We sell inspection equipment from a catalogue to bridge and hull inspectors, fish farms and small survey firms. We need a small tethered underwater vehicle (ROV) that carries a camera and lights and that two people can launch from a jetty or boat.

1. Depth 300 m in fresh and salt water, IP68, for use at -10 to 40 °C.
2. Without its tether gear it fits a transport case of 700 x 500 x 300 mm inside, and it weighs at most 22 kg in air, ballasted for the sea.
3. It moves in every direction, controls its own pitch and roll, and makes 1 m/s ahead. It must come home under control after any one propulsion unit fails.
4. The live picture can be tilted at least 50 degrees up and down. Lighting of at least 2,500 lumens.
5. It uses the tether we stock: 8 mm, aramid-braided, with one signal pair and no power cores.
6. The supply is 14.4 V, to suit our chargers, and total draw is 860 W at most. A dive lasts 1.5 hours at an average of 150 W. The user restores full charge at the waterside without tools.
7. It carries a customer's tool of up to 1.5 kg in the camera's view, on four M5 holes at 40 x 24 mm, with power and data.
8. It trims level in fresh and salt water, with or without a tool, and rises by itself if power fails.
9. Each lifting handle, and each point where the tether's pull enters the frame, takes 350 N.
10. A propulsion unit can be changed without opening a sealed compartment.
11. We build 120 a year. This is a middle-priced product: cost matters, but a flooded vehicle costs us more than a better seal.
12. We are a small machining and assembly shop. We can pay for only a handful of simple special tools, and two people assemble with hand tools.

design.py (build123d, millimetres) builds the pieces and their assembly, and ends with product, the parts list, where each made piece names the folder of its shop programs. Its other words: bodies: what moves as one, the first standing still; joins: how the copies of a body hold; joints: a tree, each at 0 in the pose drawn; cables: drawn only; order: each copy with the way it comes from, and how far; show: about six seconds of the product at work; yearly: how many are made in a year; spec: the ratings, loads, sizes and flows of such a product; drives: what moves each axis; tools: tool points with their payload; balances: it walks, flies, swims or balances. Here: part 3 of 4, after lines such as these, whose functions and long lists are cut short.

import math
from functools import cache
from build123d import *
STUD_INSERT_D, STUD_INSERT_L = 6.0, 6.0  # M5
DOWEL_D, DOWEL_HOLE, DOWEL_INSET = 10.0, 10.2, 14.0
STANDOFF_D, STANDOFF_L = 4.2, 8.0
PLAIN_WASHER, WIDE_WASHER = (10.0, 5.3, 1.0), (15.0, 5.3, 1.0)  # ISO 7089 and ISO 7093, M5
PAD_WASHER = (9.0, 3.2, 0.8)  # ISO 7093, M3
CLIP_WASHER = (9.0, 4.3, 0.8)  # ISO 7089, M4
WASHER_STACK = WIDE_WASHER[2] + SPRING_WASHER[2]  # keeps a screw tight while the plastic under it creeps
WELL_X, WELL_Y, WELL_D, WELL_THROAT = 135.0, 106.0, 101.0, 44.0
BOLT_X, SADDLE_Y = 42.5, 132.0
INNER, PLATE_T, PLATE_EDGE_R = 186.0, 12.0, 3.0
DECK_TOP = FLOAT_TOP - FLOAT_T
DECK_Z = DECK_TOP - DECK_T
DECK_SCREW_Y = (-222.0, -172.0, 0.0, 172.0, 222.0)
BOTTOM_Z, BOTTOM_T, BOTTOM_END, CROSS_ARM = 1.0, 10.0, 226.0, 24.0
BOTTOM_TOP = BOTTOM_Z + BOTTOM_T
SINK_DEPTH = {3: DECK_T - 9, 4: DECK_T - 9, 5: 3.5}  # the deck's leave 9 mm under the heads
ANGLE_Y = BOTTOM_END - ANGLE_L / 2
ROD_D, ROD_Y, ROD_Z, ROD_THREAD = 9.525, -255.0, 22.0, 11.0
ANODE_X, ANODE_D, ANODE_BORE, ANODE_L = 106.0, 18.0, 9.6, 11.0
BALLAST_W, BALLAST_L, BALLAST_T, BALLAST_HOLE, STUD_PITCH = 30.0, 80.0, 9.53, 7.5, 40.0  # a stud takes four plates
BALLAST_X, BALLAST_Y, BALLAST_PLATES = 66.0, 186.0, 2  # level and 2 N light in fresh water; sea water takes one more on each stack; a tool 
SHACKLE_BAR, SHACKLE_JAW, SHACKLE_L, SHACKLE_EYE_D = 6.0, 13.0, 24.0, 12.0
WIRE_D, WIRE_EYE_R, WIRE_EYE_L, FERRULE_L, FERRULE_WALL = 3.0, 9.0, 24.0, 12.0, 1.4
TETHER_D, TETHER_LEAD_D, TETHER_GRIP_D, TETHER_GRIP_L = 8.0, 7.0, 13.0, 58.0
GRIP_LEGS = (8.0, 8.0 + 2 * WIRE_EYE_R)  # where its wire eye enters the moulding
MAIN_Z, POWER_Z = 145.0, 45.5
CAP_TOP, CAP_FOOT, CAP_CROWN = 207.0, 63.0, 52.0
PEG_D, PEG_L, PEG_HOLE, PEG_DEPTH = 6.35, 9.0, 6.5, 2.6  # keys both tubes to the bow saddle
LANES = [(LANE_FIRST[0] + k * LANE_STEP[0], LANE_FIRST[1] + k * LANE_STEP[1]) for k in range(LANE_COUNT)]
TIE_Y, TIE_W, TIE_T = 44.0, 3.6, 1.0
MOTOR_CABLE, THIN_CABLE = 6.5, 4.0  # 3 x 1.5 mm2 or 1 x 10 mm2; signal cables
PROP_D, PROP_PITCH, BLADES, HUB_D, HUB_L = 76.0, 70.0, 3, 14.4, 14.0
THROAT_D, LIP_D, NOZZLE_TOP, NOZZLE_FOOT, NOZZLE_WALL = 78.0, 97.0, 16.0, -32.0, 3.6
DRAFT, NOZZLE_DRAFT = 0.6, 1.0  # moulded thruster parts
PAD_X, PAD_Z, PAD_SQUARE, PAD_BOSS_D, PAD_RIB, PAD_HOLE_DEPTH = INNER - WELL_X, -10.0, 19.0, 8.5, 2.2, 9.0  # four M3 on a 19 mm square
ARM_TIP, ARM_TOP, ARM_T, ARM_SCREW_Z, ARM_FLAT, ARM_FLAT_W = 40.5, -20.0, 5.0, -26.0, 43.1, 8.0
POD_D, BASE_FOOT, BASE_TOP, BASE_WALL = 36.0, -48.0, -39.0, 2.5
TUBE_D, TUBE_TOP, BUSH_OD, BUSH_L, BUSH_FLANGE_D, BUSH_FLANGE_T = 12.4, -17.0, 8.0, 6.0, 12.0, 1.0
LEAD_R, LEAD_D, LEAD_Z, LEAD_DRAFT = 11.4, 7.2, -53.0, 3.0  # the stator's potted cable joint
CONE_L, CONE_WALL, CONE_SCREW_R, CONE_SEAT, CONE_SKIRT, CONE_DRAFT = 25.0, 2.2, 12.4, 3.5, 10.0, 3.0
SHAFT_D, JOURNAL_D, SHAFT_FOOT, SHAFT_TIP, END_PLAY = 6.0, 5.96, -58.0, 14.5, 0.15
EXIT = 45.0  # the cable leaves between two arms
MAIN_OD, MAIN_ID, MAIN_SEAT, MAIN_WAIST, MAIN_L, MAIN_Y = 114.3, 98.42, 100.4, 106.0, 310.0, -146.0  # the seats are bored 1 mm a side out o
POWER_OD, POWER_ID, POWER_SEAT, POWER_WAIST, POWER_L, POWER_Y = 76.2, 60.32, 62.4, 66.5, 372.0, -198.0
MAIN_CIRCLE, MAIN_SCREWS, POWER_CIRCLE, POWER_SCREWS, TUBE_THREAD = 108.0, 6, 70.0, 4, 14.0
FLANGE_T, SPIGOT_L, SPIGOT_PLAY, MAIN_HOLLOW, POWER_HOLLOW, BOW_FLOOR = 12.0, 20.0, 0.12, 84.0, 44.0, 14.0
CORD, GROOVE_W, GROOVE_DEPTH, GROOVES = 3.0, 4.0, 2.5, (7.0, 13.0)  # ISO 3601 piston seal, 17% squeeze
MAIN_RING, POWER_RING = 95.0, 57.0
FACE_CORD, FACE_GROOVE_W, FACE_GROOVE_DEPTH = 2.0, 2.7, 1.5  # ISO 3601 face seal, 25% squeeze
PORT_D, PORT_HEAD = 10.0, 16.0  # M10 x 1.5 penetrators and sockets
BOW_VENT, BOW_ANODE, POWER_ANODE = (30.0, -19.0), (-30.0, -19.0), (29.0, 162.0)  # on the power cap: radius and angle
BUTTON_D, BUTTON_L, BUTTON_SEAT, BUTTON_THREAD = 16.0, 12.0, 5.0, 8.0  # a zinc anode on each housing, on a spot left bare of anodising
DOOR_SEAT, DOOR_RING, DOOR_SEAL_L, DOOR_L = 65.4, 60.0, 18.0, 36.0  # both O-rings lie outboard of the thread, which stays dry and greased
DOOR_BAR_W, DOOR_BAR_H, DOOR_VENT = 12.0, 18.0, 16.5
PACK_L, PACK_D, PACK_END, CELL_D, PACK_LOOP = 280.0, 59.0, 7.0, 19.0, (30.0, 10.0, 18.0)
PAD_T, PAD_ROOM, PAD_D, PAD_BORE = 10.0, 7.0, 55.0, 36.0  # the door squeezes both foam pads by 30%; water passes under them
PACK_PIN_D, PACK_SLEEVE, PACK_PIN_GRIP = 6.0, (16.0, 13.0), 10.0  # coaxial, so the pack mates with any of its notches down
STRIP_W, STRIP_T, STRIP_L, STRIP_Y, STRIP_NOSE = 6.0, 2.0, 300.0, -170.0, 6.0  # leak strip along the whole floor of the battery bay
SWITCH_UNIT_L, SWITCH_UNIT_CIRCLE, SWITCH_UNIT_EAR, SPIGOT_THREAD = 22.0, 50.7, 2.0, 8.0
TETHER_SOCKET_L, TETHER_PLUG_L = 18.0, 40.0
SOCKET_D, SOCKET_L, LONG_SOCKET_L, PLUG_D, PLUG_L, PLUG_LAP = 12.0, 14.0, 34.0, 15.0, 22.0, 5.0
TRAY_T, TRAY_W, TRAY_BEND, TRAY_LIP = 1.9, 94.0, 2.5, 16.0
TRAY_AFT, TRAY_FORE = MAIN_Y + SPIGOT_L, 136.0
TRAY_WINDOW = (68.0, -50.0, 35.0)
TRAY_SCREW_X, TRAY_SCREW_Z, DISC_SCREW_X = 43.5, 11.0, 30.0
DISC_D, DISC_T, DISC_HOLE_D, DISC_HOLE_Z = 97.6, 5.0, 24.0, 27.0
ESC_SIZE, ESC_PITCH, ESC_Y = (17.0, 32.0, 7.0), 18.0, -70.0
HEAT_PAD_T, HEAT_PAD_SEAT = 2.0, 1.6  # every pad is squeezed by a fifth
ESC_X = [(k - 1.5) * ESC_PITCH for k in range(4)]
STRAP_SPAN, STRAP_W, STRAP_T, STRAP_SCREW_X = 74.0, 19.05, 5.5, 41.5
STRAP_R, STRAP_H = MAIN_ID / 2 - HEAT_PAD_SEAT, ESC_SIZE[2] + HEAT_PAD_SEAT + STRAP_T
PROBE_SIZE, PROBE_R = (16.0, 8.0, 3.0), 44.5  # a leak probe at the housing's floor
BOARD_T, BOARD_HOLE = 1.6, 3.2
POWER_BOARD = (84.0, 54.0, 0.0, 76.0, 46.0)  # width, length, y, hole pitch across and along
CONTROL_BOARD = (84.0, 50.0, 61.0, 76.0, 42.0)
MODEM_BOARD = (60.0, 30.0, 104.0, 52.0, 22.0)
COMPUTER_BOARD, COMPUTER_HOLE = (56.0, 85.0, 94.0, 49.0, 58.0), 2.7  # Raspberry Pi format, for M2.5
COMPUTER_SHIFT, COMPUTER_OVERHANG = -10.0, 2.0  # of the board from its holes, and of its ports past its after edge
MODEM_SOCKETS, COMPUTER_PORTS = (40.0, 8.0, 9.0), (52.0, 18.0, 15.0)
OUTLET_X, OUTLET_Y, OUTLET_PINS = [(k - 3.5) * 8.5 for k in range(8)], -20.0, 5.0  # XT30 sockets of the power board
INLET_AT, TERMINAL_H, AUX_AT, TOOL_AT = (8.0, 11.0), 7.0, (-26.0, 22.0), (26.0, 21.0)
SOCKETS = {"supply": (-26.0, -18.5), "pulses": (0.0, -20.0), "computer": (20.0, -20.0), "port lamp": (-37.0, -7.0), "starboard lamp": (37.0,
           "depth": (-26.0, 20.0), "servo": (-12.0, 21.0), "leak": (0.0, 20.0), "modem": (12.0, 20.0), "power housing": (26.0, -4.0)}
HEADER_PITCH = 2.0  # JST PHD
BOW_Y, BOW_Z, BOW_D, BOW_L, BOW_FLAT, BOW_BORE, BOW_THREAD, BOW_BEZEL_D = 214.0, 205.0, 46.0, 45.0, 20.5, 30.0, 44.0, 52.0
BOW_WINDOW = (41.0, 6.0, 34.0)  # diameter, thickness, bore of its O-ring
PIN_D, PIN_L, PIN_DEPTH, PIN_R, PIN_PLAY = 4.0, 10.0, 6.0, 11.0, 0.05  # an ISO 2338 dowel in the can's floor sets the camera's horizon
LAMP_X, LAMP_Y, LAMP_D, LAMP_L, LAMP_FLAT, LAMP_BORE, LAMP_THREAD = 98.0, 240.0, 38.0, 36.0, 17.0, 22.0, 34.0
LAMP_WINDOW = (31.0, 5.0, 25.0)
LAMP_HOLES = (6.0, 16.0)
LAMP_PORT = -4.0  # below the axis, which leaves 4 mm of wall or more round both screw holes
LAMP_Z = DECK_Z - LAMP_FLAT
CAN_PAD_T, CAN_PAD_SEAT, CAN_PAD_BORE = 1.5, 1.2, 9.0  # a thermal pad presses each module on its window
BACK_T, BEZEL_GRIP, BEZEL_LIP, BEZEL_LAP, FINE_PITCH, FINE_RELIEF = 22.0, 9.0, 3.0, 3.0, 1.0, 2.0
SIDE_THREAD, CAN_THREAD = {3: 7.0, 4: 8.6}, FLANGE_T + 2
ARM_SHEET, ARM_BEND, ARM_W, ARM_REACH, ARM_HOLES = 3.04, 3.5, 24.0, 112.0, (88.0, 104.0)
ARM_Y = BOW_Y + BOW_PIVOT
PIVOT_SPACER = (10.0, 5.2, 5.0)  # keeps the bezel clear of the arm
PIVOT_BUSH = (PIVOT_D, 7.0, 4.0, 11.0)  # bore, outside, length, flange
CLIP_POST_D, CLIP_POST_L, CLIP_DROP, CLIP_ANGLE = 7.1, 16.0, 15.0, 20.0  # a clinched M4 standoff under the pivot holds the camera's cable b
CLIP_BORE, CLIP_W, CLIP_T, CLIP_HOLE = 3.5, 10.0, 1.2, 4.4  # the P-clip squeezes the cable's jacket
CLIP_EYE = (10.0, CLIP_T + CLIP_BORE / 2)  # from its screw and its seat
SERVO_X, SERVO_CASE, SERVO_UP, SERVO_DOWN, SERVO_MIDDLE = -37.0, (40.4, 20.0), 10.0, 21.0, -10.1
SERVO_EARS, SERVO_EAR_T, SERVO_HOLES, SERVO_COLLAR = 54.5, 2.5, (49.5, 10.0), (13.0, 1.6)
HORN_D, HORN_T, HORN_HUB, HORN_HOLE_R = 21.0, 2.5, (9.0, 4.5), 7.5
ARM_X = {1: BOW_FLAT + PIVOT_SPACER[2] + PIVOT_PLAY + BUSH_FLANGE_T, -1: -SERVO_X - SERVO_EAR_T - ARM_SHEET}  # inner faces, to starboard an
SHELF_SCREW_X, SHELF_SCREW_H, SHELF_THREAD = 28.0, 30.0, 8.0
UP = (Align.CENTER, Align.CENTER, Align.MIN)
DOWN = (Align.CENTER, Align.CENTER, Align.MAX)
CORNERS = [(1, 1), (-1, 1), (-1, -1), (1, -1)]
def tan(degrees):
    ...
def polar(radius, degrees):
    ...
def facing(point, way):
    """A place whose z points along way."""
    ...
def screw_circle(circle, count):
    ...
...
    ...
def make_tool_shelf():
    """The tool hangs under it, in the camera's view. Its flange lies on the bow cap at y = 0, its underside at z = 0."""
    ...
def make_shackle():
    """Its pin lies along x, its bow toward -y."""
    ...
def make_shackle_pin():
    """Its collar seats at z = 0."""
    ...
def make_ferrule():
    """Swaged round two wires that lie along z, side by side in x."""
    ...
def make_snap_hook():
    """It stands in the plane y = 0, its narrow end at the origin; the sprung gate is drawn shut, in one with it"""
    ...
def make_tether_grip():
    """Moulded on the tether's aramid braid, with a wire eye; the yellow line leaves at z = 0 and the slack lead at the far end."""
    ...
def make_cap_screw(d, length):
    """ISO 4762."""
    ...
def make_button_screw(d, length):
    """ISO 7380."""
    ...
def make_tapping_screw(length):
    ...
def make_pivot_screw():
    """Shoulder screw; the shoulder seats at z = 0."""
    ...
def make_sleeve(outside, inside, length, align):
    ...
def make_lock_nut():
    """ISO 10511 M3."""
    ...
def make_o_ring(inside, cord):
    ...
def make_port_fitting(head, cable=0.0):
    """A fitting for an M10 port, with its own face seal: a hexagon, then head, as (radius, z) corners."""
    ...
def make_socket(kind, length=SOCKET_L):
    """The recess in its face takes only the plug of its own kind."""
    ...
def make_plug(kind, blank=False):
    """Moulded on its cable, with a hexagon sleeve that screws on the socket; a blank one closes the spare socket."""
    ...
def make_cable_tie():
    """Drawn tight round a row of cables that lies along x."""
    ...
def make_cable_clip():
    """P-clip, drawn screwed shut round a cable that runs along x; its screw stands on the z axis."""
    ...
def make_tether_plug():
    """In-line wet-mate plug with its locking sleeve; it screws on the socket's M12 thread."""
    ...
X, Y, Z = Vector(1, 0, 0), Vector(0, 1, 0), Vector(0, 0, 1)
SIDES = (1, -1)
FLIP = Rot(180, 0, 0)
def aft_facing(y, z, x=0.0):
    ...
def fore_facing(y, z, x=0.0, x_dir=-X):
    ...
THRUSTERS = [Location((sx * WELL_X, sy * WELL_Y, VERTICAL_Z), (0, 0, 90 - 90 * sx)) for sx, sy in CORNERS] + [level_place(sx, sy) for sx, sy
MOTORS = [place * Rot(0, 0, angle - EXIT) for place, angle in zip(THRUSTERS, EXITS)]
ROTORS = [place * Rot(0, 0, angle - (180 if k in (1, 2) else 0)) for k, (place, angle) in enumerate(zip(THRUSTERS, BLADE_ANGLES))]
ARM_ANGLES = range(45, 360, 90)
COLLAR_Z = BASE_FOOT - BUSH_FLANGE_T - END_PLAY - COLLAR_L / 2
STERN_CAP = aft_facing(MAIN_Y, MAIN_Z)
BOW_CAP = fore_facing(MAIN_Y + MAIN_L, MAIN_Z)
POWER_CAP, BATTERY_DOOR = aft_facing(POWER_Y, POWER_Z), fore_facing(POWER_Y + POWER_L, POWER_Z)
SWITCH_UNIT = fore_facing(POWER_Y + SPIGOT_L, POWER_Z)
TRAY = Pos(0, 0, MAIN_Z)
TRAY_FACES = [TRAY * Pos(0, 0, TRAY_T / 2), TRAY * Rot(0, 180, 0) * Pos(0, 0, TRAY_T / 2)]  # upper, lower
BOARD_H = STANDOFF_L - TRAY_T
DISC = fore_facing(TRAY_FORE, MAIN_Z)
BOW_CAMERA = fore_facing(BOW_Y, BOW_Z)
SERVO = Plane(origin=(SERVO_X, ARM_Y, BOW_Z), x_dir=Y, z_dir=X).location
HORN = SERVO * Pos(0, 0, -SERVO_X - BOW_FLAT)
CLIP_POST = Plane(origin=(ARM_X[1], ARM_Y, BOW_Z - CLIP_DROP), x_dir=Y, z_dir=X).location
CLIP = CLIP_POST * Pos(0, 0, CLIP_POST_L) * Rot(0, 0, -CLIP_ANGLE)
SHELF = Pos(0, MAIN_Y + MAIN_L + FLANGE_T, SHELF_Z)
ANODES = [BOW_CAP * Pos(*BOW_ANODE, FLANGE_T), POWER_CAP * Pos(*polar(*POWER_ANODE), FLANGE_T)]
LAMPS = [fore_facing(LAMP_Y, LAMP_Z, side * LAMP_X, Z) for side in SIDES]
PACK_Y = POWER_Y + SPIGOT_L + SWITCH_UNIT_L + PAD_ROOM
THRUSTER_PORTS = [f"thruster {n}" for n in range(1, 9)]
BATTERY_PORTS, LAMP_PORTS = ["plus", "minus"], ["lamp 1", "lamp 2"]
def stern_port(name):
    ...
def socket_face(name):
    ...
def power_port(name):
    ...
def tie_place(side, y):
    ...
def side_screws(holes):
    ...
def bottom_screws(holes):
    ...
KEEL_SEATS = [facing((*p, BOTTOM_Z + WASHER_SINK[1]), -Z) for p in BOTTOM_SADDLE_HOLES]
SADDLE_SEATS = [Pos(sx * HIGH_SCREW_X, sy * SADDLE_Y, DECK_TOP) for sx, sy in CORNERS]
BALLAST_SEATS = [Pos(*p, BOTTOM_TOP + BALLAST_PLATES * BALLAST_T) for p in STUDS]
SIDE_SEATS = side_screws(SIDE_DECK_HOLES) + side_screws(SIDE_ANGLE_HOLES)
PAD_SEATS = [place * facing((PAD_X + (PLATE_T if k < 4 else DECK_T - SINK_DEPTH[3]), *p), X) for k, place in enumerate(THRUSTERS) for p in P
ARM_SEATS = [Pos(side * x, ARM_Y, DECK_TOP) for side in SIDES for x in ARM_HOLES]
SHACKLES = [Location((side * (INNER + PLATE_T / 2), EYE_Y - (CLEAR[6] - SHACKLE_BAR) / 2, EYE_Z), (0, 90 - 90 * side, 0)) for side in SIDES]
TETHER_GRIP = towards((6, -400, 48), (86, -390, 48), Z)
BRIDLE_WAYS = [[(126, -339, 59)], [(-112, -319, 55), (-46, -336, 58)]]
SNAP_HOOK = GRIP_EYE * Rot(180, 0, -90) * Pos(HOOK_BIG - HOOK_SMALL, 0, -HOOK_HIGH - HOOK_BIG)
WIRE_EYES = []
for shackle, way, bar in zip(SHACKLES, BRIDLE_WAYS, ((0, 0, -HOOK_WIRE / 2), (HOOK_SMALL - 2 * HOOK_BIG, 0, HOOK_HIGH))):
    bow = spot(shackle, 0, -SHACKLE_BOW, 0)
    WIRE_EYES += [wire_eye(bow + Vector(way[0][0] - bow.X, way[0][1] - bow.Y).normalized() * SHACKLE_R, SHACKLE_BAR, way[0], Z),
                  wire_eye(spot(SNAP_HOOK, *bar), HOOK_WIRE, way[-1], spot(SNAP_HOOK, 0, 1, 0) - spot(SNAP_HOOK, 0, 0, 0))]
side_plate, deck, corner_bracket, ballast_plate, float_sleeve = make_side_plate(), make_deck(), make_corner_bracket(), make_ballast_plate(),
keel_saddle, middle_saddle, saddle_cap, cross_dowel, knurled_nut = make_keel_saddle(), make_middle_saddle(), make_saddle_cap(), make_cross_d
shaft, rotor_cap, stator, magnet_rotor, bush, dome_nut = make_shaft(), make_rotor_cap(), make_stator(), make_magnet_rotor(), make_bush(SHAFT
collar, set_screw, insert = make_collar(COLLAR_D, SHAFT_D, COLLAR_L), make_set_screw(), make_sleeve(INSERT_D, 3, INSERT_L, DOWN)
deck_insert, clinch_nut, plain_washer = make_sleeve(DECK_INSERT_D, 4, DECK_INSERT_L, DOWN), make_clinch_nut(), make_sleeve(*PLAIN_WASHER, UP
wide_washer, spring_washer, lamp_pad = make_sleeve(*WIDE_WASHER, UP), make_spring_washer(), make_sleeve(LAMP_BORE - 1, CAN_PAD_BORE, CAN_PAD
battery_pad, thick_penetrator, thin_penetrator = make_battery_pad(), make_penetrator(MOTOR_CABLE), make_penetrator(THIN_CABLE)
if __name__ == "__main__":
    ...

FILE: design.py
    main_ring, power_ring, door_ring = make_o_ring(MAIN_RING, CORD), make_o_ring(POWER_RING, CORD), make_o_ring(DOOR_RING, CORD)
    vent_plug, button_anode = make_port_fitting([(6.5, 5), (6.5, 20), (5.5, 22)]), make_button_anode()
    controller, heat_pad, strap, wall_pad = make_controller(), make_block(len(ESC_X) * ESC_PITCH, STRAP_W, HEAT_PAD_T), make_controller_strap(), make_wall_pad()
    standoff, computer_standoff, lock_nut = make_sleeve(STANDOFF_D, 3, STANDOFF_L, UP), make_sleeve(STANDOFF_D, 2.5, STANDOFF_L, UP), make_lock_nut()
    stud_insert, pad_washer = make_sleeve(STUD_INSERT_D, 5, STUD_INSERT_L, DOWN), make_sleeve(*PAD_WASHER, UP)
    shackle, shackle_pin, ferrule = make_shackle(), make_shackle_pin(), make_ferrule()
    lamp_body, lamp_bezel, lamp_window, lamp_ring, led_module = make_lamp_body(), make_lamp_bezel(), make_disc(*LAMP_WINDOW[:2]), make_o_ring(LAMP_WINDOW[2], FACE_CORD), make_led_module()
    anode = Plane(origin=(ANODE_X, ROD_Y, ROD_Z), x_dir=-Z, z_dir=X).location
    seal_z = FACE_CORD / 2 - FACE_GROOVE_DEPTH

    assembly = Compound(children=[
        Pos(0, 0, BOTTOM_Z) * make_bottom_plate(),  # Bottom plate-1
        Pos(0, 0, DECK_TOP) * make_float(),  # Float-1
        *[Pos(sx * BOLT_X, sy * SADDLE_Y, CAP_TOP) * float_sleeve for sx, sy in CORNERS],  # Float sleeve
        *[Pos(sx * BOLT_X, sy * SADDLE_Y, CAP_TOP + SLEEVE_L) * make_button_screw(6, 40) for sx, sy in CORNERS],  # Float screw, nylon patch
        *[Plane.YZ.offset(x).location * side_plate for x in (INNER, -INNER - PLATE_T)],  # Side plate
        *[Location((0, 0, DECK_Z), (0, 0, 90 - 90 * side)) * deck for side in SIDES],  # Deck
        *[Pos(side * (INNER - DOWEL_INSET), y, DECK_TOP) * cross_dowel for side in SIDES for y in DECK_SCREW_Y],  # Cross dowel
        *[place * Pos(0, 0, WIDE_WASHER[2]) * make_button_screw(5, 30) for place in side_screws(SIDE_DECK_HOLES)],  # Deck screw, thread lock
        *[Plane(origin=(sx * INNER, sy * ANGLE_Y, BOTTOM_TOP), x_dir=-sx * X, z_dir=sx * Y).location * corner_bracket for sx, sy in CORNERS],  # Corner bracket
        *[place * Pos(0, 0, WIDE_WASHER[2]) * make_button_screw(5, 20) for place in side_screws(SIDE_ANGLE_HOLES)],  # Corner screw, thread lock
        *[place * make_button_screw(5, 12) for place in bottom_screws(BOTTOM_ANGLE_HOLES)],  # Foot screw, thread lock
        facing((0, ROD_Y, ROD_Z), X) * make_stern_rod(),  # Stern rod-1
        *[place * make_button_screw(4, 20) for place in side_screws([(ROD_Y, ROD_Z)])],  # Rod screw, thread lock
        anode * make_collar(ANODE_D, ANODE_BORE, ANODE_L),  # Anode-1
        *[Pos(*p, BOTTOM_TOP + k * BALLAST_T) * ballast_plate for k in range(BALLAST_PLATES) for p in BALLAST_STACKS],  # Ballast plate
        *[Pos(*p, BOTTOM_TOP) * stud_insert for p in STUDS],  # Stud insert
        *[facing((*p, BOTTOM_TOP - STUD_INSERT_L), -Z) * make_button_screw(5, 55) for p in STUDS],  # Ballast screw, thread lock
        *[place * Pos(0, 0, WASHER_STACK) * knurled_nut for place in BALLAST_SEATS],  # Ballast nut
        *[aft_facing(end * SADDLE_Y, 0) * keel_saddle for end in SIDES],  # Keel saddle
        *[aft_facing(end * SADDLE_Y, 0) * middle_saddle for end in SIDES],  # Middle saddle
        *[aft_facing(end * SADDLE_Y, 0) * saddle_cap for end in SIDES],  # Saddle cap
        Pos(0, SADDLE_Y, POWER_Z + POWER_OD / 2 - PEG_DEPTH + PEG_L / 2) * make_tube_peg(),  # Tube peg-1
        *[place * wide_washer for place in KEEL_SEATS + SADDLE_SEATS + BALLAST_SEATS + SIDE_SEATS],  # Wide washer
        *[place * Pos(0, 0, WIDE_WASHER[2]) * spring_washer for place in KEEL_SEATS + SADDLE_SEATS + BALLAST_SEATS],  # Spring washer
        *[place * Pos(0, 0, WASHER_STACK) * make_button_screw(5, 55) for place in KEEL_SEATS],  # Keel screw
        *[place * Pos(0, 0, WASHER_STACK) * make_button_screw(5, 45) for place in SADDLE_SEATS],  # Saddle screw
        *[tie_place(side, end * TIE_Y) * make_cable_tie() for side in SIDES for end in SIDES],  # Cable tie
        *[place * shackle for place in SHACKLES],  # Shackle
        *[place * facing((SHACKLE_JAW / 2 + SHACKLE_BAR, 0, 0), X) * shackle_pin for place in SHACKLES],  # Shackle pin
        *[place * Pos(0, 0, WIRE_EYE_L + WIRE_EYE_R) * ferrule for place in WIRE_EYES],  # Ferrule
        SNAP_HOOK * make_snap_hook(),  # Snap hook-1
        TETHER_GRIP * make_tether_grip(),  # Tether grip-1

        *[place * make_nozzle() for place in THRUSTERS],  # Nozzle
        *[place * make_motor_base() for place in MOTORS],  # Motor base
        *[place * make_nose_cone() for place in MOTORS],  # Nose cone
        *[place * stator for place in MOTORS],  # Motor stator
        *[place * seat * bush for place in MOTORS for seat in (Pos(0, 0, TUBE_TOP), Pos(0, 0, BASE_FOOT) * FLIP)],  # Bush
        *[place * shaft for place in ROTORS],  # Shaft
        *[place * rotor_cap for place in ROTORS],  # Rotor cap
        *[place * magnet_rotor for place in ROTORS],  # Motor rotor
        *[place * Pos(0, 0, COLLAR_Z) * Rot(0, 0, EXIT + 180) * collar for place in MOTORS],  # Shaft collar
        *[place * make_right_propeller() for place in ROTORS[0::2]],  # Right propeller
        *[place * make_left_propeller() for place in ROTORS[1::2]],  # Left propeller
        *[place * Pos(0, 0, HUB_L / 2) * plain_washer for place in ROTORS],  # Propeller washer
        *[place * Pos(0, 0, HUB_L / 2 + PLAIN_WASHER[2]) * dome_nut for place in ROTORS],  # Propeller nut
        *[place * Rot(0, 0, EXIT + 180) * facing((JOURNAL_D / 2 + 4, 0, COLLAR_Z), X) * set_screw for place in MOTORS],  # Set screw, nylon patch
        anode * facing((ROD_D / 2 + 4, 0, 0), X) * set_screw,  # Anode screw-1
        *[place * Rot(0, 0, a) * facing((ARM_FLAT + (ARM_SCREW_Z - NOZZLE_FOOT) * tan(DRAFT), 0, ARM_SCREW_Z), X) * make_tapping_screw(9.5) for place in THRUSTERS for a in ARM_ANGLES],  # Arm screw
        *[place * Pos(*p, BASE_FOOT - CONE_SEAT) * FLIP * make_tapping_screw(9.5) for place in MOTORS for p in CONE_SCREWS],  # Cone screw
        *[place * facing((PAD_X, *p), X) * insert for place in THRUSTERS for p in PAD_HOLES],  # Pad insert
        *[place * pad_washer for place in PAD_SEATS],  # Thruster washer
        *[place * Pos(0, 0, PAD_WASHER[2]) * make_button_screw(3, 18) for place in PAD_SEATS],  # Thruster screw, nylon patch

        fore_facing(MAIN_Y, MAIN_Z) * make_electronics_tube(),  # Electronics tube-1
        STERN_CAP * make_stern_cap(),  # Stern cap-1
        BOW_CAP * make_bow_cap(),  # Bow cap-1
        *[place * Pos(0, 0, -z) * main_ring for place in (STERN_CAP, BOW_CAP) for z in GROOVES],  # Main O-ring
        *[place * Pos(*p, FLANGE_T) * make_cap_screw(3, 25) for place in (STERN_CAP, BOW_CAP) for p in screw_circle(MAIN_CIRCLE, MAIN_SCREWS)],  # Cap screw
        *[POWER_CAP * Pos(*p, FLANGE_T) * make_cap_screw(3, 25) for p in screw_circle(POWER_CIRCLE, POWER_SCREWS)],  # Cap screw
        *[stern_port(name) * make_socket("thruster") for name in THRUSTER_PORTS if name not in INNER_RING],  # Thruster socket
        *[stern_port(name) * make_socket("thruster", LONG_SOCKET_L) for name in THRUSTER_PORTS if name in INNER_RING],  # Long thruster socket
        *[socket_face(name) * make_plug("thruster") for name in THRUSTER_PORTS],  # Thruster plug
        *[stern_port(name) * make_socket("lamp") for name in LAMP_PORTS],  # Lamp socket
        *[socket_face(name) * make_plug("lamp") for name in LAMP_PORTS],  # Lamp plug
        stern_port("camera") * make_socket("camera"),  # Camera socket-1
        socket_face("camera") * make_plug("camera"),  # Camera plug-1
        stern_port("servo") * make_socket("servo"),  # Servo socket-1
        socket_face("servo") * make_plug("servo"),  # Servo plug-1
        stern_port("data") * make_socket("data", LONG_SOCKET_L),  # Data socket-1
        socket_face("data") * make_plug("data"),  # Data plug-1
        stern_port("tool") * make_socket("tool", LONG_SOCKET_L),  # Tool socket-1
        socket_face("tool") * make_plug("tool", blank=True),  # Blanking plug-1
        *[port(name) * thick_penetrator for port in (power_port, stern_port) for name in BATTERY_PORTS],  # Power penetrator
        *[place * thin_penetrator for place in [power_port("data")] + [lamp * Pos(LAMP_PORT, 0) * FLIP for lamp in LAMPS]],  # Signal penetrator
        BOW_CAMERA * FLIP * thin_penetrator,  # Camera penetrator-1
        stern_port("depth") * make_port_fitting([(6.5, 5), (6.5, 9), (3, 10)]),  # Depth sensor-1
        *[place * vent_plug for place in (BOW_CAP * Pos(*BOW_VENT, FLANGE_T), BATTERY_DOOR * Pos(DOOR_VENT, 0, FLANGE_T))],  # Vent plug
        *[place * button_anode for place in ANODES],  # Housing anode
        *[place * Pos(0, 0, BUTTON_SEAT) * make_cap_screw(4, 12) for place in ANODES],  # Housing anode screw
        SHELF * make_tool_shelf(),  # Tool shelf-1
        *[SHELF * facing((side * SHELF_SCREW_X, ARM_SHEET, SHELF_SCREW_H), Y) * make_button_screw(5, 10) for side in SIDES],  # Shelf screw, thread lock

        fore_facing(POWER_Y, POWER_Z) * make_power_tube(),  # Power tube-1
        POWER_CAP * make_power_cap(),  # Power cap-1
        BATTERY_DOOR * make_battery_door(),  # Battery door-1
        *[POWER_CAP * Pos(0, 0, -z) * power_ring for z in GROOVES],  # Power O-ring
        *[BATTERY_DOOR * Pos(0, 0, -z) * door_ring for z in GROOVES],  # Door O-ring
        Pos(0, STRIP_Y, POWER_Z) * make_leak_strip(),  # Leak strip-1
        fore_facing(PACK_Y, POWER_Z) * make_battery(),  # Battery-1
        *[fore_facing(y, POWER_Z) * battery_pad for y in (PACK_Y - PAD_ROOM, PACK_Y + PACK_L)],  # Battery pad
        SWITCH_UNIT * make_switch_unit(),  # Fused battery switch-1
        SWITCH_UNIT * Pos(0, 0, SWITCH_UNIT_L) * make_battery_contact(PACK_PIN_D),  # Battery pin-1
        SWITCH_UNIT * Pos(0, 0, SWITCH_UNIT_L) * make_battery_contact(*PACK_SLEEVE),  # Battery sleeve-1
        *[SWITCH_UNIT * Pos(*p, SWITCH_UNIT_EAR) * make_cap_screw(3, 8) for p in SWITCH_UNIT_HOLES],  # Switch unit screw, thread lock
        power_port("switch") * make_port_fitting([(5.5, 5), (5.5, 10), (6.8, 10), (6.8, 24), (6, 26)]),  # Main switch-1
        power_port("tether") * make_port_fitting([(6, 5), (6, TETHER_SOCKET_L)]),  # Tether socket-1
        power_port("tether") * Pos(0, 0, TETHER_SOCKET_L) * make_tether_plug(),  # Tether plug-1

        TRAY * Pos(0, 0, -TRAY_T / 2) * make_tray(),  # Tray-1
        *[TRAY * facing((x, TRAY_AFT + TRAY_T, z), Y) * make_cap_screw(3, 8) for x, z in TRAY_HOLES],  # Tray screw, thread lock
        DISC * make_tray_disc(),  # Tray disc-1
        *[DISC * Pos(side * DISC_SCREW_X, TRAY_SCREW_Z, DISC_T) * make_cap_screw(3, 10) for side in SIDES],  # Disc screw, nylon patch
        *[DISC * Pos(side * DISC_SCREW_X, TRAY_SCREW_Z, -TRAY_T) * FLIP * clinch_nut for side in SIDES],  # Clinch nut
        *[face * Pos(x, ESC_Y) * controller for face in TRAY_FACES for x in ESC_X],  # Speed controller
        *[face * Pos(0, ESC_Y, ESC_SIZE[2]) * heat_pad for face in TRAY_FACES],  # Thermal pad
        *[fore_facing(ESC_Y - STRAP_W / 2, MAIN_Z, 0, -side * X) * strap for side in SIDES],  # Controller strap
        *[fore_facing(ESC_Y, MAIN_Z, 0, side * X) * wall_pad for side in SIDES],  # Wall pad
        *[TRAY_FACES[0] * Pos(*p, STRAP_H) * make_cap_screw(3, 35) for p in STRAP_HOLES],  # Strap screw
        *[TRAY_FACES[1] * Pos(*p, STRAP_H) * lock_nut for p in STRAP_HOLES],  # Strap nut
        *[TRAY_FACES[0] * Pos(*p, -TRAY_T) * standoff for p in UPPER_STANDOFFS],  # Standoff
        *[TRAY_FACES[0] * Pos(*p, BOARD_H + BOARD_T) * make_cap_screw(3, 8) for p in UPPER_STANDOFFS],  # Board screw
        *[TRAY_FACES[1] * Pos(*p, -TRAY_T) * computer_standoff for p in LOWER_STANDOFFS],  # Computer standoff
        *[TRAY_FACES[1] * Pos(*p, BOARD_H + BOARD_T) * make_cap_screw(2.5, 8) for p in LOWER_STANDOFFS],  # Computer screw
        TRAY_FACES[0] * Pos(0, POWER_BOARD[2], BOARD_H) * make_power_board(),  # Power board-1
        TRAY_FACES[0] * Pos(0, CONTROL_BOARD[2], BOARD_H) * make_control_board(),  # Control board-1
        TRAY_FACES[0] * Pos(0, MODEM_BOARD[2], BOARD_H) * make_modem(),  # Tether modem-1
        TRAY_FACES[1] * Pos(0, COMPUTER_BOARD[2], BOARD_H) * make_computer(),  # Computer-1
        fore_facing(TRAY_AFT, MAIN_Z - PROBE_R) * make_block(*PROBE_SIZE),  # Leak probe-1

        BOW_CAMERA * make_bow_camera_body(),  # Bow camera body-1
        BOW_CAMERA * Pos(*CAMERA_PIN, BACK_T - PIN_DEPTH) * make_dowel_pin(),  # Camera dowel-1
        BOW_CAMERA * Pos(0, 0, BACK_T) * make_camera_pad(),  # Camera thermal pad-1
        BOW_CAMERA * Pos(0, 0, BACK_T + CAN_PAD_SEAT) * make_bow_camera_module(),  # Bow camera module-1
        BOW_CAMERA * Pos(0, 0, BOW_L + seal_z) * make_o_ring(BOW_WINDOW[2], FACE_CORD),  # Bow camera O-ring-1
        BOW_CAMERA * Pos(0, 0, BOW_L) * make_disc(*BOW_WINDOW[:2]),  # Bow camera window-1
        BOW_CAMERA * Pos(0, 0, BOW_L - BEZEL_GRIP) * make_bow_camera_bezel(),  # Bow camera bezel-1
        Pos(0, ARM_Y, DECK_TOP) * make_starboard_bow_arm(),  # Starboard bow arm-1
        Pos(0, ARM_Y, DECK_TOP) * make_port_bow_arm(),  # Port bow arm-1
        *[place * deck_insert for place in ARM_SEATS],  # Deck insert
        *[place * Pos(0, 0, ARM_SHEET) * make_button_screw(4, 10) for place in ARM_SEATS],  # Bow arm screw, thread lock
        SERVO * make_servo_case(),  # Tilt servo case-1
        SERVO * make_servo_output(),  # Tilt servo output-1
        *[SERVO * Pos(*p, SERVO_EAR_T + ARM_SHEET) * make_cap_screw(3, 12) for p in SERVO_SCREWS],  # Servo screw
        *[SERVO * Pos(*p) * FLIP * lock_nut for p in SERVO_SCREWS],  # Servo nut
        HORN * make_servo_horn(),  # Servo horn-1
        *[HORN * Pos(0, side * HORN_HOLE_R, -HORN_T) * FLIP * make_button_screw(3, 8) for side in SIDES],  # Horn screw, thread lock
        facing((ARM_X[1], ARM_Y, BOW_Z), -X) * make_bush(*PIVOT_BUSH),  # Pivot bush-1

        facing((BOW_FLAT, ARM_Y, BOW_Z), X) * make_sleeve(*PIVOT_SPACER, UP),  # Pivot spacer-1
        facing((BOW_FLAT, ARM_Y, BOW_Z), X) * make_pivot_screw(),  # Pivot screw, nylon patch-1
        CLIP_POST * make_sleeve(CLIP_POST_D, 4, CLIP_POST_L, UP),  # Clip standoff-1
        CLIP * make_cable_clip(),  # Cable clip-1
        CLIP * Pos(0, 0, 2 * CLIP_T) * make_sleeve(*CLIP_WASHER, UP),  # Clip washer-1
        CLIP * Pos(0, 0, 2 * CLIP_T + CLIP_WASHER[2]) * make_button_screw(4, 10),  # Clip screw, thread lock-1
        *[place * lamp_body for place in LAMPS],  # Lamp body
        *[place * Pos(0, 0, BACK_T) * lamp_pad for place in LAMPS],  # Lamp thermal pad
        *[place * Pos(0, 0, BACK_T + CAN_PAD_SEAT) * led_module for place in LAMPS],  # LED module
        *[place * Pos(0, 0, LAMP_L + seal_z) * lamp_ring for place in LAMPS],  # Lamp O-ring
        *[place * Pos(0, 0, LAMP_L) * lamp_window for place in LAMPS],  # Lamp window
        *[place * Pos(0, 0, LAMP_L - BEZEL_GRIP) * lamp_bezel for place in LAMPS],  # Lamp bezel
        *[Pos(side * LAMP_X, LAMP_Y + z, DECK_TOP - SINK_DEPTH[4]) * make_button_screw(4, 16) for side in SIDES for z in LAMP_HOLES],  # Lamp screw, thread lock
    ])


# ================================================================ cables
def lead(d, finish, corners, radius=None, body="frame"):
    """A cable through corners, rounded to four diameters unless a radius is given, or a list with one for each."""
    points = [Vector(p) for p in corners]
    radii = radius if isinstance(radius, list) else [radius or 4 * d] * len(points)
    ways = [(b - a).normalized() for a, b in zip(points, points[1:])]
    halves = [math.radians(u.get_angle(v)) / 2 for u, v in zip(ways, ways[1:])]
    needs = [0, *(r * math.tan(h) for r, h in zip(radii, halves)), 0]
    fits = [min(1, (b - a).length / max(p + q, 1e-6)) for a, b, p, q in zip(points, points[1:], needs, needs[1:])]
    through = [(points[0], ways[0])]
    for k, (corner, u, v, half) in enumerate(zip(points[1:], ways, ways[1:], halves)):
        cut = needs[k + 1] * min(fits[k], fits[k + 1])
        crown = corner + (v - u).normalized() * cut * math.tan(half / 2) if cut > 1e-3 else corner
        through += [(corner - u * cut, u), (crown, (u + v).normalized()), (corner + v * cut, v)]
    through.append((points[-1], ways[-1]))
    kept = [a for a, b in zip(through, through[1:]) if (a[0] - b[0]).length > 0.3] + through[-1:]
    return {"d": d, "finish": finish, "through": [[body, [round(c, 2) for c in p], [round(c, 4) for c in way]] for p, way in kept]}


def bight(riding, fixed):
    """One cable, whose first run rides on a moving body and hangs free from there to its fixed run."""
    return fixed | {"through": riding["through"] + fixed["through"]}


def inside(*corners):
    """Corners given from the electronics tube's axis."""
    return [(x, y, MAIN_Z + z) for x, y, z in corners]


def lane(side, k, fore, aft):
    """Along a lane through the saddles' slots, by way of the ties."""
    return [(side * LANES[k][0], y, LANES[k][1]) for y in (fore, TIE_Y, -TIE_Y, aft) if aft <= y <= fore]


def entry(name, y):
    return PORTS[name][0], y, MAIN_Z + PORTS[name][1]


def socket(name, z):
    return SOCKETS[name][0], CONTROL_BOARD[2] + SOCKETS[name][1], z


BLACK, RED, WHITE, BLUE, WIRE = "black rubber", "red plastic", "white plastic", "blue plastic", "stainless steel"
PLUG_Y = MAIN_Y - FLANGE_T - SOCKET_L - PLUG_L
LOOP_Y = [PLUG_Y - k for k in (13, 21, 30, 41, 52)]  # where the cables turn behind the stern cap
BATTERY_LOOP_Y = LOOP_Y[-1] - 10  # the battery leads are long enough for the power cap to go into its tube on them
CAMERA_LOOP_R = 20.0
INSIDE_Y = MAIN_Y + 14
ESC_Z = (TRAY_T + ESC_SIZE[2]) / 2
ESC_AFT, ESC_FORE = ESC_Y - ESC_SIZE[1] / 2, ESC_Y + ESC_SIZE[1] / 2
BOARD_TOP = TRAY_T / 2 + BOARD_H + BOARD_T
COMPUTER_AFT = COMPUTER_BOARD[2] + COMPUTER_SHIFT - COMPUTER_BOARD[1] / 2 - COMPUTER_OVERHANG
COMPUTER_Z = -BOARD_TOP - COMPUTER_PORTS[2] / 2
MODEM_AFT, MODEM_TOP = MODEM_BOARD[2] - MODEM_BOARD[1] / 2 + MODEM_SOCKETS[1] / 2, BOARD_TOP + MODEM_SOCKETS[2]
CROSSING_Y = (POWER_BOARD[1] / 2 + TRAY_WINDOW[2]) / 2  # leads pass the tray between the two boards
ESC_OF = [(3, 1), (0, 1), (1, 1), (2, 1), (2, -1), (1, -1), (0, -1), (3, -1)]  # column and face of each thruster's controller


def to_plug(name, y):
    """Turns at y into the back of a plug."""
    return [entry(name, y), spot(socket_face(name), 0, 0, PLUG_L)]


def pigtail(d, finish, name, *corners, radius=None, rise=0.0):
    """From the dry side of a socket in the stern cap; rise parts two leads of one socket."""
    return lead(d, finish, [*[Vector(entry(name, y)) + Z * rise for y in (MAIN_Y, INSIDE_Y)], *inside(*corners)], radius)


def motor_cables(k):
    (sx, sy), name, (column, face) = CORNERS[k % 4], THRUSTER_PORTS[k], ESC_OF[k]
    out = lambda radius: spot(MOTORS[k], *polar(radius, EXIT), LEAD_Z)
    if k < 4 and sy > 0:
        way = [out(45), (sx * LANES[3][0], WELL_Y - 15, LANES[3][1] + 3), *lane(sx, 3, TIE_Y + 12, LOOP_Y[1]), *to_plug(name, LOOP_Y[1])]
    elif k < 4:
        way = [out(40), *lane(sx, 4, -WELL_Y, LOOP_Y[3]), *to_plug(name, LOOP_Y[3])]
    elif sy > 0:
        way = [out(35), *lane(sx, 1, 176, LOOP_Y[1]), *to_plug(name, LOOP_Y[1])]
    else:
        way = [out(38), *to_plug(name, LOOP_Y[2])]
    return [lead(MOTOR_CABLE, BLACK, [out(LEAD_R + LEAD_D / 2), *way], 20),
            pigtail(MOTOR_CABLE, BLACK, name, (ESC_X[column], ESC_AFT - 14, face * ESC_Z), (ESC_X[column], ESC_AFT, face * ESC_Z))]


def controller_leads(k):
    """Two supply leads rise through the tray's window to an XT30 plug; the pulse lead runs under the power board."""
    column, face = ESC_OF[k]
    n, z = 2 * column + (face < 0), face * ESC_Z
    x, between, pin = OUTLET_X[n], sum(OUTLET_X[2 * column:2 * column + 2]) / 2, SOCKETS["pulses"][0] + (n - 3.5) * HEADER_PITCH
    header, low = CONTROL_BOARD[2] + SOCKETS["pulses"][1], 1 + face
    supply = lambda u, y, top: inside((x + u, ESC_FORE, z), (x + u, ESC_FORE + 10, z), (x + u, ESC_FORE + 10, top), (x, y, top), (x, y, BOARD_TOP))
    pulse = inside((between, ESC_FORE, z), (between, -38, z), (between, -28, low), (pin, 16, low), (pin, CROSSING_Y, low), (pin, CROSSING_Y, 23), (pin, header, 23), (pin, header, BOARD_TOP))
    return [lead(3, RED, supply(1.6, OUTLET_Y + OUTLET_PINS / 2, 34), 9.5), lead(3, BLACK, supply(-1.6, OUTLET_Y - OUTLET_PINS / 2, 29), 9.5), lead(1.4, WHITE, pulse, 5)]


def in_power_cap(name, depth, shift=0.0):
    """A point so far inside the power cap's outer face, on the axis of a port."""
    return spot(power_port(name), shift, 0, -depth)


def power_link(d, name, start):
    """From the switch unit through its gland up to a plug on the stern cap."""
    gland = in_power_cap(name, 0)
    return lead(d, BLACK, [*start, (gland.X, LOOP_Y[4], gland.Z), *to_plug(name, LOOP_Y[4])], 20)


def strip_lead():
    """From the data gland once round the cap's hollow, so that it is plugged before the cap goes in, then through the switch unit's notch to the leak strip."""
    turn = [spot(POWER_CAP, *polar(POWER_HOLLOW / 2 - 1, 270 + 30 * k), -6 - k / 2) for k in range(1, 12)]
    low = POWER_Z - POWER_HOLLOW / 2 + 2
    return [in_power_cap("data", FLANGE_T, 1.5), in_power_cap("data", FLANGE_T + 6, 1.5), *turn, (0, POWER_Y + SPIGOT_L - 6, low), (0, STRIP_Y + 4, low),
            (0, STRIP_Y + 4, POWER_Z - POWER_ID / 2 + STRIP_T)]


def battery_cable(side, name):
    """One unbroken lead of the switch unit, through a gland in each cap to a crimped ring lug on the power board's M5 terminal; the plus lug has a red sleeve."""
    x, y, gland = side * INLET_AT[0], POWER_BOARD[2] + INLET_AT[1], in_power_cap(name, 0)
    return lead(MOTOR_CABLE, BLACK, [in_power_cap(name, FLANGE_T + SPIGOT_L), (gland.X, BATTERY_LOOP_Y, gland.Z), entry(name, BATTERY_LOOP_Y), entry(name, INSIDE_Y),
                                     *inside((x, ESC_Y, 40), (x, y, 40), (x, y, BOARD_TOP + TERMINAL_H))], 20)


def camera_cable():
    """Polyurethane robot cable, rated for torsion: a free half loop from the camera's gland to the clip beside the tilt axis, then fixed, down ahead of the arm to its lane."""
    crown = BOW_Y - PORT_HEAD - CAMERA_LOOP_R
    mouth, knee = [spot(CLIP, x, *CLIP_EYE) for x in (-CLIP_W / 2, 1.5 * CLIP_W)]
    return bight(lead(THIN_CABLE, BLACK, [(0, BOW_Y + BACK_T + CAN_PAD_SEAT, BOW_Z), (0, crown, BOW_Z), (CAMERA_LOOP_R, crown, BOW_Z)], CAMERA_LOOP_R, "camera"),
                 lead(THIN_CABLE, BLACK, [mouth, knee, (knee.X, knee.Y, DECK_Z), (51, 204, 104), *lane(1, 0, 172, LOOP_Y[0]), *to_plug("camera", LOOP_Y[0])], 12.5))


def lamp_cables(side, name, plug):
    in_lamp = [(side * LAMP_X, LAMP_Y + y, LAMP_Z + z) for y, z in ((BACK_T + CAN_PAD_SEAT, LAMP_PORT / 2), (CAN_THREAD, LAMP_PORT), (-PORT_HEAD - 10, LAMP_PORT))]
    return [lead(THIN_CABLE, BLACK, [*in_lamp, (side * 70, 186, 118), *lane(side, 2, 165, LOOP_Y[0]), *to_plug(name, LOOP_Y[0])], 12.5),
            pigtail(3, WHITE, name, (side * 34, -100, 24), (side * 38, ESC_FORE, 24), (side * 38, 20, 24), socket(plug, 26), socket(plug, BOARD_TOP))]


def to_computer(x, top):
    """Down through the tray's window, and round into the computer's ports with room for a plug."""
    return inside((x, CROSSING_Y, top), (x, CROSSING_Y, -2), (x, 4, -2), (x, 4, COMPUTER_Z - 2), (x, COMPUTER_AFT, COMPUTER_Z - 2))


def from_below(x, plug, top):
    """From under the tray, up through its window to a socket of the control board."""
    return [(x, -12, -4), (x, CROSSING_Y, -4), (x, CROSSING_Y, top), socket(plug, top), socket(plug, BOARD_TOP)]


def eye_corners(place):
    """From the wire's tail through the ferrule, round the eye and back through the ferrule."""
    throat, back = WIRE_EYE_L + WIRE_EYE_R - 2, WIRE_EYE_L + WIRE_EYE_R + FERRULE_L
    half = lambda k: [spot(place, k * x, 0, z) for x, z in ((WIRE_D / 2, throat), (WIRE_EYE_R, 1.4 * WIRE_EYE_R), (WIRE_EYE_R, 0))]
    return [spot(place, WIRE_D / 2, 0, back + 1), *half(1), *half(-1)[::-1], spot(place, -WIRE_D / 2, 0, back + 5)]


TETHER_AT = spot(power_port("tether"), 0, 0, TETHER_SOCKET_L + TETHER_PLUG_L)
SERVO_LEAD = spot(SERVO, 2 * SERVO_MIDDLE, -SERVO_CASE[1] / 2, 6 - SERVO_DOWN)
GRIP_LOOP = [spot(TETHER_GRIP, TETHER_GRIP_D / 2 + x, 0, GRIP_LEGS[k]) for x, k in ((-1, 0), (2 * WIRE_EYE_R, 0), (2 * WIRE_EYE_R, 1), (-1, 1))]
EYE_RADII, BIGHT_R = [WIRE_EYE_R] * 7, 120.0

# Supply rails
#   Battery, 14.4 V, 800 W and 60 A in software, 80 A fuse: pack > coaxial blind-mate contacts > fused battery switch > its two 10 mm2 leads, unbroken through the glands of both caps > ring lugs on the M5 terminals (85 A) of the power board
#   > a 20 A fuse and an XT30 socket for each of the eight 30 A controllers (1.5 mm2 leads). The pack is charged out of the vehicle.
#   Auxiliary, 14.4 V, 3.5 A, 5 A fuse: power board > control board > both lamps (1 A each, behind a 2 A fuse of its own) and the modem.
#   Tool, 14.4 V, 5 A fuse: power board > spare socket of the stern cap, which also has a USB pair from the computer.
#   5 V, 3 A: the control board's converter > computer, camera and tilt servo (1 A stalled).  3.3 V, 0.1 A: microcontroller, inertial and depth sensors.
# Drives and inputs; each of their wet cables ends on the stern cap in a plug that is keyed to its own kind of socket
#   Thrusters 1 to 8: 3 x 1.5 mm2 cable from its own sensorless controller, 17 A peak; pulse lead from the control board. No brakes or encoders.
#   Tilt servo, with its own potentiometer: three-core cable from the control board (Molex Micro-Fit 3.0).  Lamps: supply and dimming core from the control board (JST XH).
#   The lamps are cooled by the water; out of it, each module's driver dims it by its own thermistor.
#   Depth sensor (I2C) and leak probe: control board.  Camera (USB): computer.  Computer: serial link to the control board, Ethernet to the modem and the tether.
#   Current sensor and leak strip of the power housing: three cores of the data cable, to the control board.
#   Stop: the red switch on the power cap opens the battery switch and cuts every drive; the controllers also stop when their pulses fail.
CABLES = [
    *[cable for k in range(8) for cable in motor_cables(k) + controller_leads(k)],
    battery_cable(1, "plus"), battery_cable(-1, "minus"),
    *[lead(1.4, finish, [in_power_cap("switch", FLANGE_T, x), in_power_cap("switch", FLANGE_T + SPIGOT_L, x)]) for x, finish in ((-1.5, RED), (1.5, BLACK))],
    lead(2, BLUE, [in_power_cap(name, depth) for name, depth in (("tether", FLANGE_T), ("tether", FLANGE_T + 10), ("data", FLANGE_T + 10), ("data", FLANGE_T))]),
    lead(1.4, WHITE, strip_lead(), 5),
    power_link(THIN_CABLE, "data", [(0, POWER_Y + SPIGOT_L, POWER_Z - 8), in_power_cap("data", FLANGE_T + 6)]),
    pigtail(3, BLUE, "data", (0, -100, 44), (0, MODEM_AFT, 44), (0, MODEM_AFT, MODEM_TOP), rise=2),
    pigtail(1.4, WHITE, "data", (0, -96, 39), (0, 24, 39), socket("power housing", 32), socket("power housing", BOARD_TOP), rise=-2),
    *lamp_cables(1, "lamp 1", "starboard lamp"), *lamp_cables(-1, "lamp 2", "port lamp"),
    camera_cable(),
    pigtail(3, BLACK, "camera", (22, -60, -24), (12, -10, COMPUTER_Z), (12, COMPUTER_AFT, COMPUTER_Z)),
    lead(THIN_CABLE, BLACK, [SERVO_LEAD, SERVO_LEAD - Z * 90, *lane(-1, 0, 172, LOOP_Y[0]), *to_plug("servo", LOOP_Y[0])], 12.5),
    pigtail(2.4, WHITE, "servo", (-22, -50, -24), *from_below(-11, "servo", 36)),
    pigtail(2, WHITE, "depth", (-18, -96, 39), (-18, 30, 39), socket("depth", 32), socket("depth", BOARD_TOP)),
    pigtail(2.4, RED, "tool", (18, -96, 39), (18, 0, 39), (*TOOL_AT, 32), (*TOOL_AT, BOARD_TOP), rise=1.5),
    pigtail(2, BLUE, "tool", (17, -104, -19), (14, -50, -19), (0, -10, COMPUTER_Z), (0, COMPUTER_AFT, COMPUTER_Z), rise=-1.5),
    lead(1.4, WHITE, inside((0, TRAY_AFT + PROBE_SIZE[2], -PROBE_R), (0, -100, -PROBE_R), (0, -60, -30), *from_below(10.5, "leak", 29))),
    *[lead(1.6, finish, inside((AUX_AT[0] + x, AUX_AT[1], BOARD_TOP), (AUX_AT[0] + x, AUX_AT[1], 24),
                               Vector(socket("supply", 24)) + X * x, Vector(socket("supply", BOARD_TOP)) + X * x)) for x, finish in ((-2, RED), (2, BLACK))],
    lead(1.4, BLUE, inside(socket("computer", BOARD_TOP), socket("computer", 26)) + to_computer(SOCKETS["computer"][0], 26), 5),
    lead(1.6, RED, inside(socket("modem", BOARD_TOP), socket("modem", 25), (SOCKETS["modem"][0], MODEM_AFT, 25), (SOCKETS["modem"][0], MODEM_AFT, MODEM_TOP)), 5.8),
    lead(2.4, BLUE, inside((-16, MODEM_AFT, MODEM_TOP), (-16, MODEM_AFT, 34)) + to_computer(-16, 34), 8),
    # tether: slack lead, the grip's eye, yellow line, and the bridle's two wires
    lead(TETHER_LEAD_D, BLACK, [TETHER_AT, TETHER_AT - Y * 18, (66, -322, 30), (156, -354, 12), spot(TETHER_GRIP, 0, 0, TETHER_GRIP_L + 82), spot(TETHER_GRIP, 0, 0, TETHER_GRIP_L / 2)],
         [40, 80, 21, 21]),
    lead(WIRE_D, WIRE, GRIP_LOOP, WIRE_EYE_R),
    lead(TETHER_D, "yellow plastic", [spot(TETHER_GRIP, 0, 0, TETHER_GRIP_L / 2), spot(TETHER_GRIP, 0, 0, -36), (-86, -438, 46), (-156, -482, 45), (-218, -558, 45), (-272, -634, 45)], 160),
    *[lead(WIRE_D, WIRE, [*eye_corners(WIRE_EYES[2 * k]), *way, *eye_corners(WIRE_EYES[2 * k + 1])[::-1]], EYE_RADII + [BIGHT_R] * len(way) + EYE_RADII)
      for k, way in enumerate(BRIDLE_WAYS)],
]


# ================================================================ order of assembly
def named(piece, *numbers):
    return [f"{piece}-{n}" for n in numbers]


def batch(piece, size, k=0):
    """The k-th run of size copies."""
    return named(piece, *range(k * size + 1, (k + 1) * size + 1))


def of_each(half):
    """The sockets or plugs of the lamps, camera, servo and data cable."""
    return [*batch(f"Lamp {half}", 2), *[f"{kind} {half}-1" for kind in ("Camera", "Servo", "Data")]]


def put(copies, way=None, travel=40):
    step = {"put": [copies] if isinstance(copies, str) else copies}
    return step if way is None else step | {"from": [round(c, 5) for c in way], "travel": travel}


def rolled_on(rings):
    return {"put": rings, "in_place": "opened"}


def group(name, *steps):
    return {"group": name, "steps": list(steps)}


def direction(place, *way):
    return spot(place, *way) - spot(place, 0, 0, 0)


def propeller(k):
    return f"{('Right', 'Left')[k % 2]} propeller-{k // 2 + 1}"


def thruster_steps(k):
    n, place = k + 1, THRUSTERS[k]
    up = direction(place, 0, 0, 1)
    return [
        group(f"rotor {n}", put(f"Shaft-{n}"), put(f"Rotor cap-{n}", up), put(f"Motor rotor-{n}", -up, 60)),
        group(f"nozzle {n}", put(f"Nozzle-{n}"), put(batch("Pad insert", 4, k), direction(place, 1, 0, 0), 15)),
        group(f"thruster {n}", put(f"Motor base-{n}"), put(f"Bush-{2 * k + 1}", up, 15), put(f"Bush-{2 * k + 2}", -up, 15), put(f"Motor stator-{n}", up, 50),
              put(f"@rotor {n}", up, 60),
              put(f"Shaft collar-{n}", -up, 20), put(f"Set screw, nylon patch-{n}", direction(MOTORS[k], *polar(1, EXIT + 180), 0), 20), put(f"Nose cone-{n}", -up),
              put(batch("Cone screw", 2, k), -up),
              put(f"@nozzle {n}", up, 70), *[put(f"Arm screw-{4 * k + j + 1}", direction(place, *polar(1, a), 0), 25) for j, a in enumerate(ARM_ANGLES)],
              put(propeller(k), up), put(f"Propeller washer-{n}", up, 20), put(f"Propeller nut-{n}", up, 20))]


def thruster_screws(k, way):
    return [put(batch("Thruster washer", 4, k), way, 25), put(batch("Thruster screw, nylon patch", 4, k), way, 25)]


def deck_steps(k):
    n, level = k + 1, ((4, 7), (5, 6))[k]
    return [
        group(f"lamp {n}", put(f"Lamp body-{n}"), put(f"Signal penetrator-{2 + k}", -Y, 20), put(f"Lamp thermal pad-{n}", Y, 20), put(f"LED module-{n}", Y, 20),
              put(f"Lamp O-ring-{n}", Y, 10), put(f"Lamp window-{n}", Y, 10), put(f"Lamp bezel-{n}", Y, 25)),
        group(f"deck {n}", put(f"Deck-{n}"), put(batch("Cross dowel", 5, k), Z, 20), put(batch("Deck insert", 2, k), Z, 20),
              *[step for t in level for step in (put(f"@thruster {t + 1}", -Z, 30), *thruster_screws(t, Z))], put(f"@lamp {n}", Y, 70),
              put(batch("Lamp screw, thread lock", 2, k), Z, 25))]


def washers(way, first, count=4):
    numbers = range(first, first + count)
    return [put(named("Wide washer", *numbers), way, 60), put(named("Spring washer", *numbers), way, 60)]


def side_steps(k):
    way, first = SIDES[k] * X, len(KEEL_SEATS + SADDLE_SEATS + BALLAST_SEATS) + 1
    seats = [n for n, place in enumerate(SIDE_SEATS, first) if place.position.dot(way) > 0]
    return [put(f"Side plate-{k + 1}", way), put(named("Wide washer", *seats), way), put(batch("Corner screw, thread lock", 4, k), way), put(batch("Deck screw, thread lock", 5, k), way)]


# Thrusters, lamps, camera and servo each come with their cable and plug; the cables are laid into the saddles' slots and plugged in astern, as is the power cap's data cable.
# The battery leads are threaded bare through the glands of both caps; their lugs are then crimped on and screwed to the power board, while the tray is open.
# From there on the power cap hangs on the electronics housing by these leads, and it goes into its own tube once that housing lies in the saddles.
# A thruster is changed by its plug, which a slotted box spanner reaches from astern, and four screws.
# For service the plugs, the float, the saddle caps and the stern rod come off, the power cap is drawn, and the electronics housing lifts out shut with it.
# The battery is changed through the screw door at the bow. Only a customer's tool that hangs more than 54 mm below the shelf has to come off first.
# Four flat knurled M5 screws with spring washers, stainless A4, are packed loose in the box for it and turned by hand.
ORDER = [
    *[step for k in range(8) for step in thruster_steps(k)],
    *[step for k in range(2) for step in deck_steps(k)],
    group("bow camera", put("Bow camera body-1"), put("Camera penetrator-1", -Y, 20), put("Camera dowel-1", Y), put("Camera thermal pad-1", Y), put("Bow camera module-1", Y),
          put("Bow camera O-ring-1", Y, 10), put("Bow camera window-1", Y, 10), put("Bow camera bezel-1", Y, 25),
          put("Servo horn-1", -X, 20), put(batch("Horn screw, thread lock", 2), -X, 20)),
    group("starboard arm", put("Starboard bow arm-1"), put("Clip standoff-1", -X, 25), put("Pivot bush-1", -X, 15)),
    group("tilt unit", put("Port bow arm-1"), put(["Tilt servo case-1", "Tilt servo output-1"], -X, 60), put(batch("Servo screw", 4), X, 30), put(batch("Servo nut", 4), -X, 30),
          put("@bow camera", X, 20), put("Pivot spacer-1", X, 20), put("@starboard arm", X, 20), put("Pivot screw, nylon patch-1", X, 30),
          put("Cable clip-1", X, 20), put("Clip washer-1", X, 20), put("Clip screw, thread lock-1", X, 20)),
    group("tray", put("Tray-1"), put(batch("Standoff", 12), -Z, 20), put(batch("Computer standoff", 4), Z, 30), put(batch("Clinch nut", 2), -Y, 10)),
    group("power cap", put("Power cap-1"), put([*batch("Power penetrator", 2), "Signal penetrator-1", "Tether socket-1", "Main switch-1"], -Y, 20),
          put("Housing anode-2", -Y), put("Housing anode screw-2", -Y),
          rolled_on(batch("Power O-ring", 2)), put(["Fused battery switch-1", "Battery pin-1", "Battery sleeve-1"], Y, 10), put(batch("Switch unit screw, thread lock", 2), Y),
          put("Battery pad-1", Y, 30)),
    group("electronics", put("Stern cap-1"), put([*batch("Thruster socket", 6), *batch("Long thruster socket", 2), *of_each("socket"), "Tool socket-1", "Depth sensor-1"], -Y, 20),
          put(batch("Power penetrator", 2, 1), -Y, 50), rolled_on(batch("Main O-ring", 2)), put("Leak probe-1", Y, 20), put("@tray", Y, 20), put(batch("Tray screw, thread lock", 2), Y, 20),
          put(batch("Speed controller", 4), Z, 70), put("Thermal pad-1", Z, 70), put("Controller strap-1", Z, 70), put(batch("Strap screw", 2), Z, 90),
          put(batch("Speed controller", 4, 1), -Z, 70), put("Thermal pad-2", -Z, 70), put("Controller strap-2", -Z, 70), put(batch("Strap nut", 2), -Z, 70),
          put("Wall pad-1", X, 20), put("Wall pad-2", -X, 20),
          put(["Power board-1", "Control board-1", "Tether modem-1"], Z, 70), put(batch("Board screw", 12), Z, 70), put("Computer-1", -Z, 70), put(batch("Computer screw", 4), -Z, 70),
          put("Tray disc-1", Y, 20), put(batch("Disc screw, nylon patch", 2), Y, 20)),
    group("bow cap", put("Bow cap-1"), rolled_on(batch("Main O-ring", 2, 1)), put(["Vent plug-1", "Housing anode-1"], Y, 20), put("Housing anode screw-1", Y)),
    group("electronics housing", put("Electronics tube-1"), put("@electronics", -Y, 300), put(batch("Cap screw", 6), -Y, 60), put("@bow cap", Y, 30), put(batch("Cap screw", 6, 1), Y, 60),
          put("Tool shelf-1", Y), put(batch("Shelf screw, thread lock", 2), Y, 80)),
    group("power housing", put("Power tube-1"), {"put": ["Leak strip-1"], "path": [[0, 0, 10], [0, -STRIP_L - 40, 0]]}),
    group("battery door", put("Battery door-1"), put("Vent plug-2", Y, 30), rolled_on(batch("Door O-ring", 2))),
    group("battery", put("Battery-1"), put("Battery pad-2", Y, 30)),
    group("stern rod", put("Stern rod-1"), put("Anode-1", X, 100), put("Anode screw-1", -Z, 15)),
    put("Bottom plate-1"), put(batch("Stud insert", len(STUDS)), Z, 20), put(batch("Ballast screw, thread lock", len(STUDS)), -Z, 80),
    put(batch("Corner bracket", 4), Z), put(batch("Foot screw, thread lock", 8), -Z, 25), put(batch("Keel saddle", 2), Z),
    *[put(batch("Ballast plate", len(BALLAST_STACKS), k), Z, 75) for k in range(BALLAST_PLATES)], *washers(Z, 9, len(STUDS)), put(batch("Ballast nut", len(STUDS)), Z, 60),
    put("@power housing", Z, 80), put(batch("Middle saddle", 2), Z, 60), *washers(-Z, 1), put(batch("Keel screw", 4), -Z, 70), put("Tube peg-1", Z, 70),
    put("@electronics housing", Z, 80), put("@power cap", -Y, 70), put(batch("Cap screw", 4, 3), -Y, 60),
    put(batch("Saddle cap", 2), Z, 80), put("@deck 1", X, 200), put("@deck 2", -X, 200),
    *washers(Z, 5), put(batch("Saddle screw", 4), Z, 90),
    *side_steps(0), put("@stern rod", -Y, 60), put("Rod screw, thread lock-1", X), *side_steps(1), put("Rod screw, thread lock-2", -X),
    *[step for k, (sx, _) in enumerate(CORNERS) for step in (put(f"@thruster {k + 1}", Z, 160), *thruster_screws(k, sx * X))],
    put("@tilt unit", Z, 110), put(batch("Bow arm screw, thread lock", 4), Z, 100),
    put([*batch("Thruster plug", 8), *of_each("plug"), "Blanking plug-1"], -Y, 140),
    {"put": batch("Cable tie", 4), "in_place": "tied"},
    put("Float-1", Z, 100), put(batch("Float sleeve", 4), Z, 50), put(batch("Float screw, nylon patch", 4), Z, 60),
    put("@battery", Y, 460), put("@battery door", Y, 180),
    put(batch("Shackle", 2), -Y), put("Shackle pin-1", X), put("Shackle pin-2", -X),
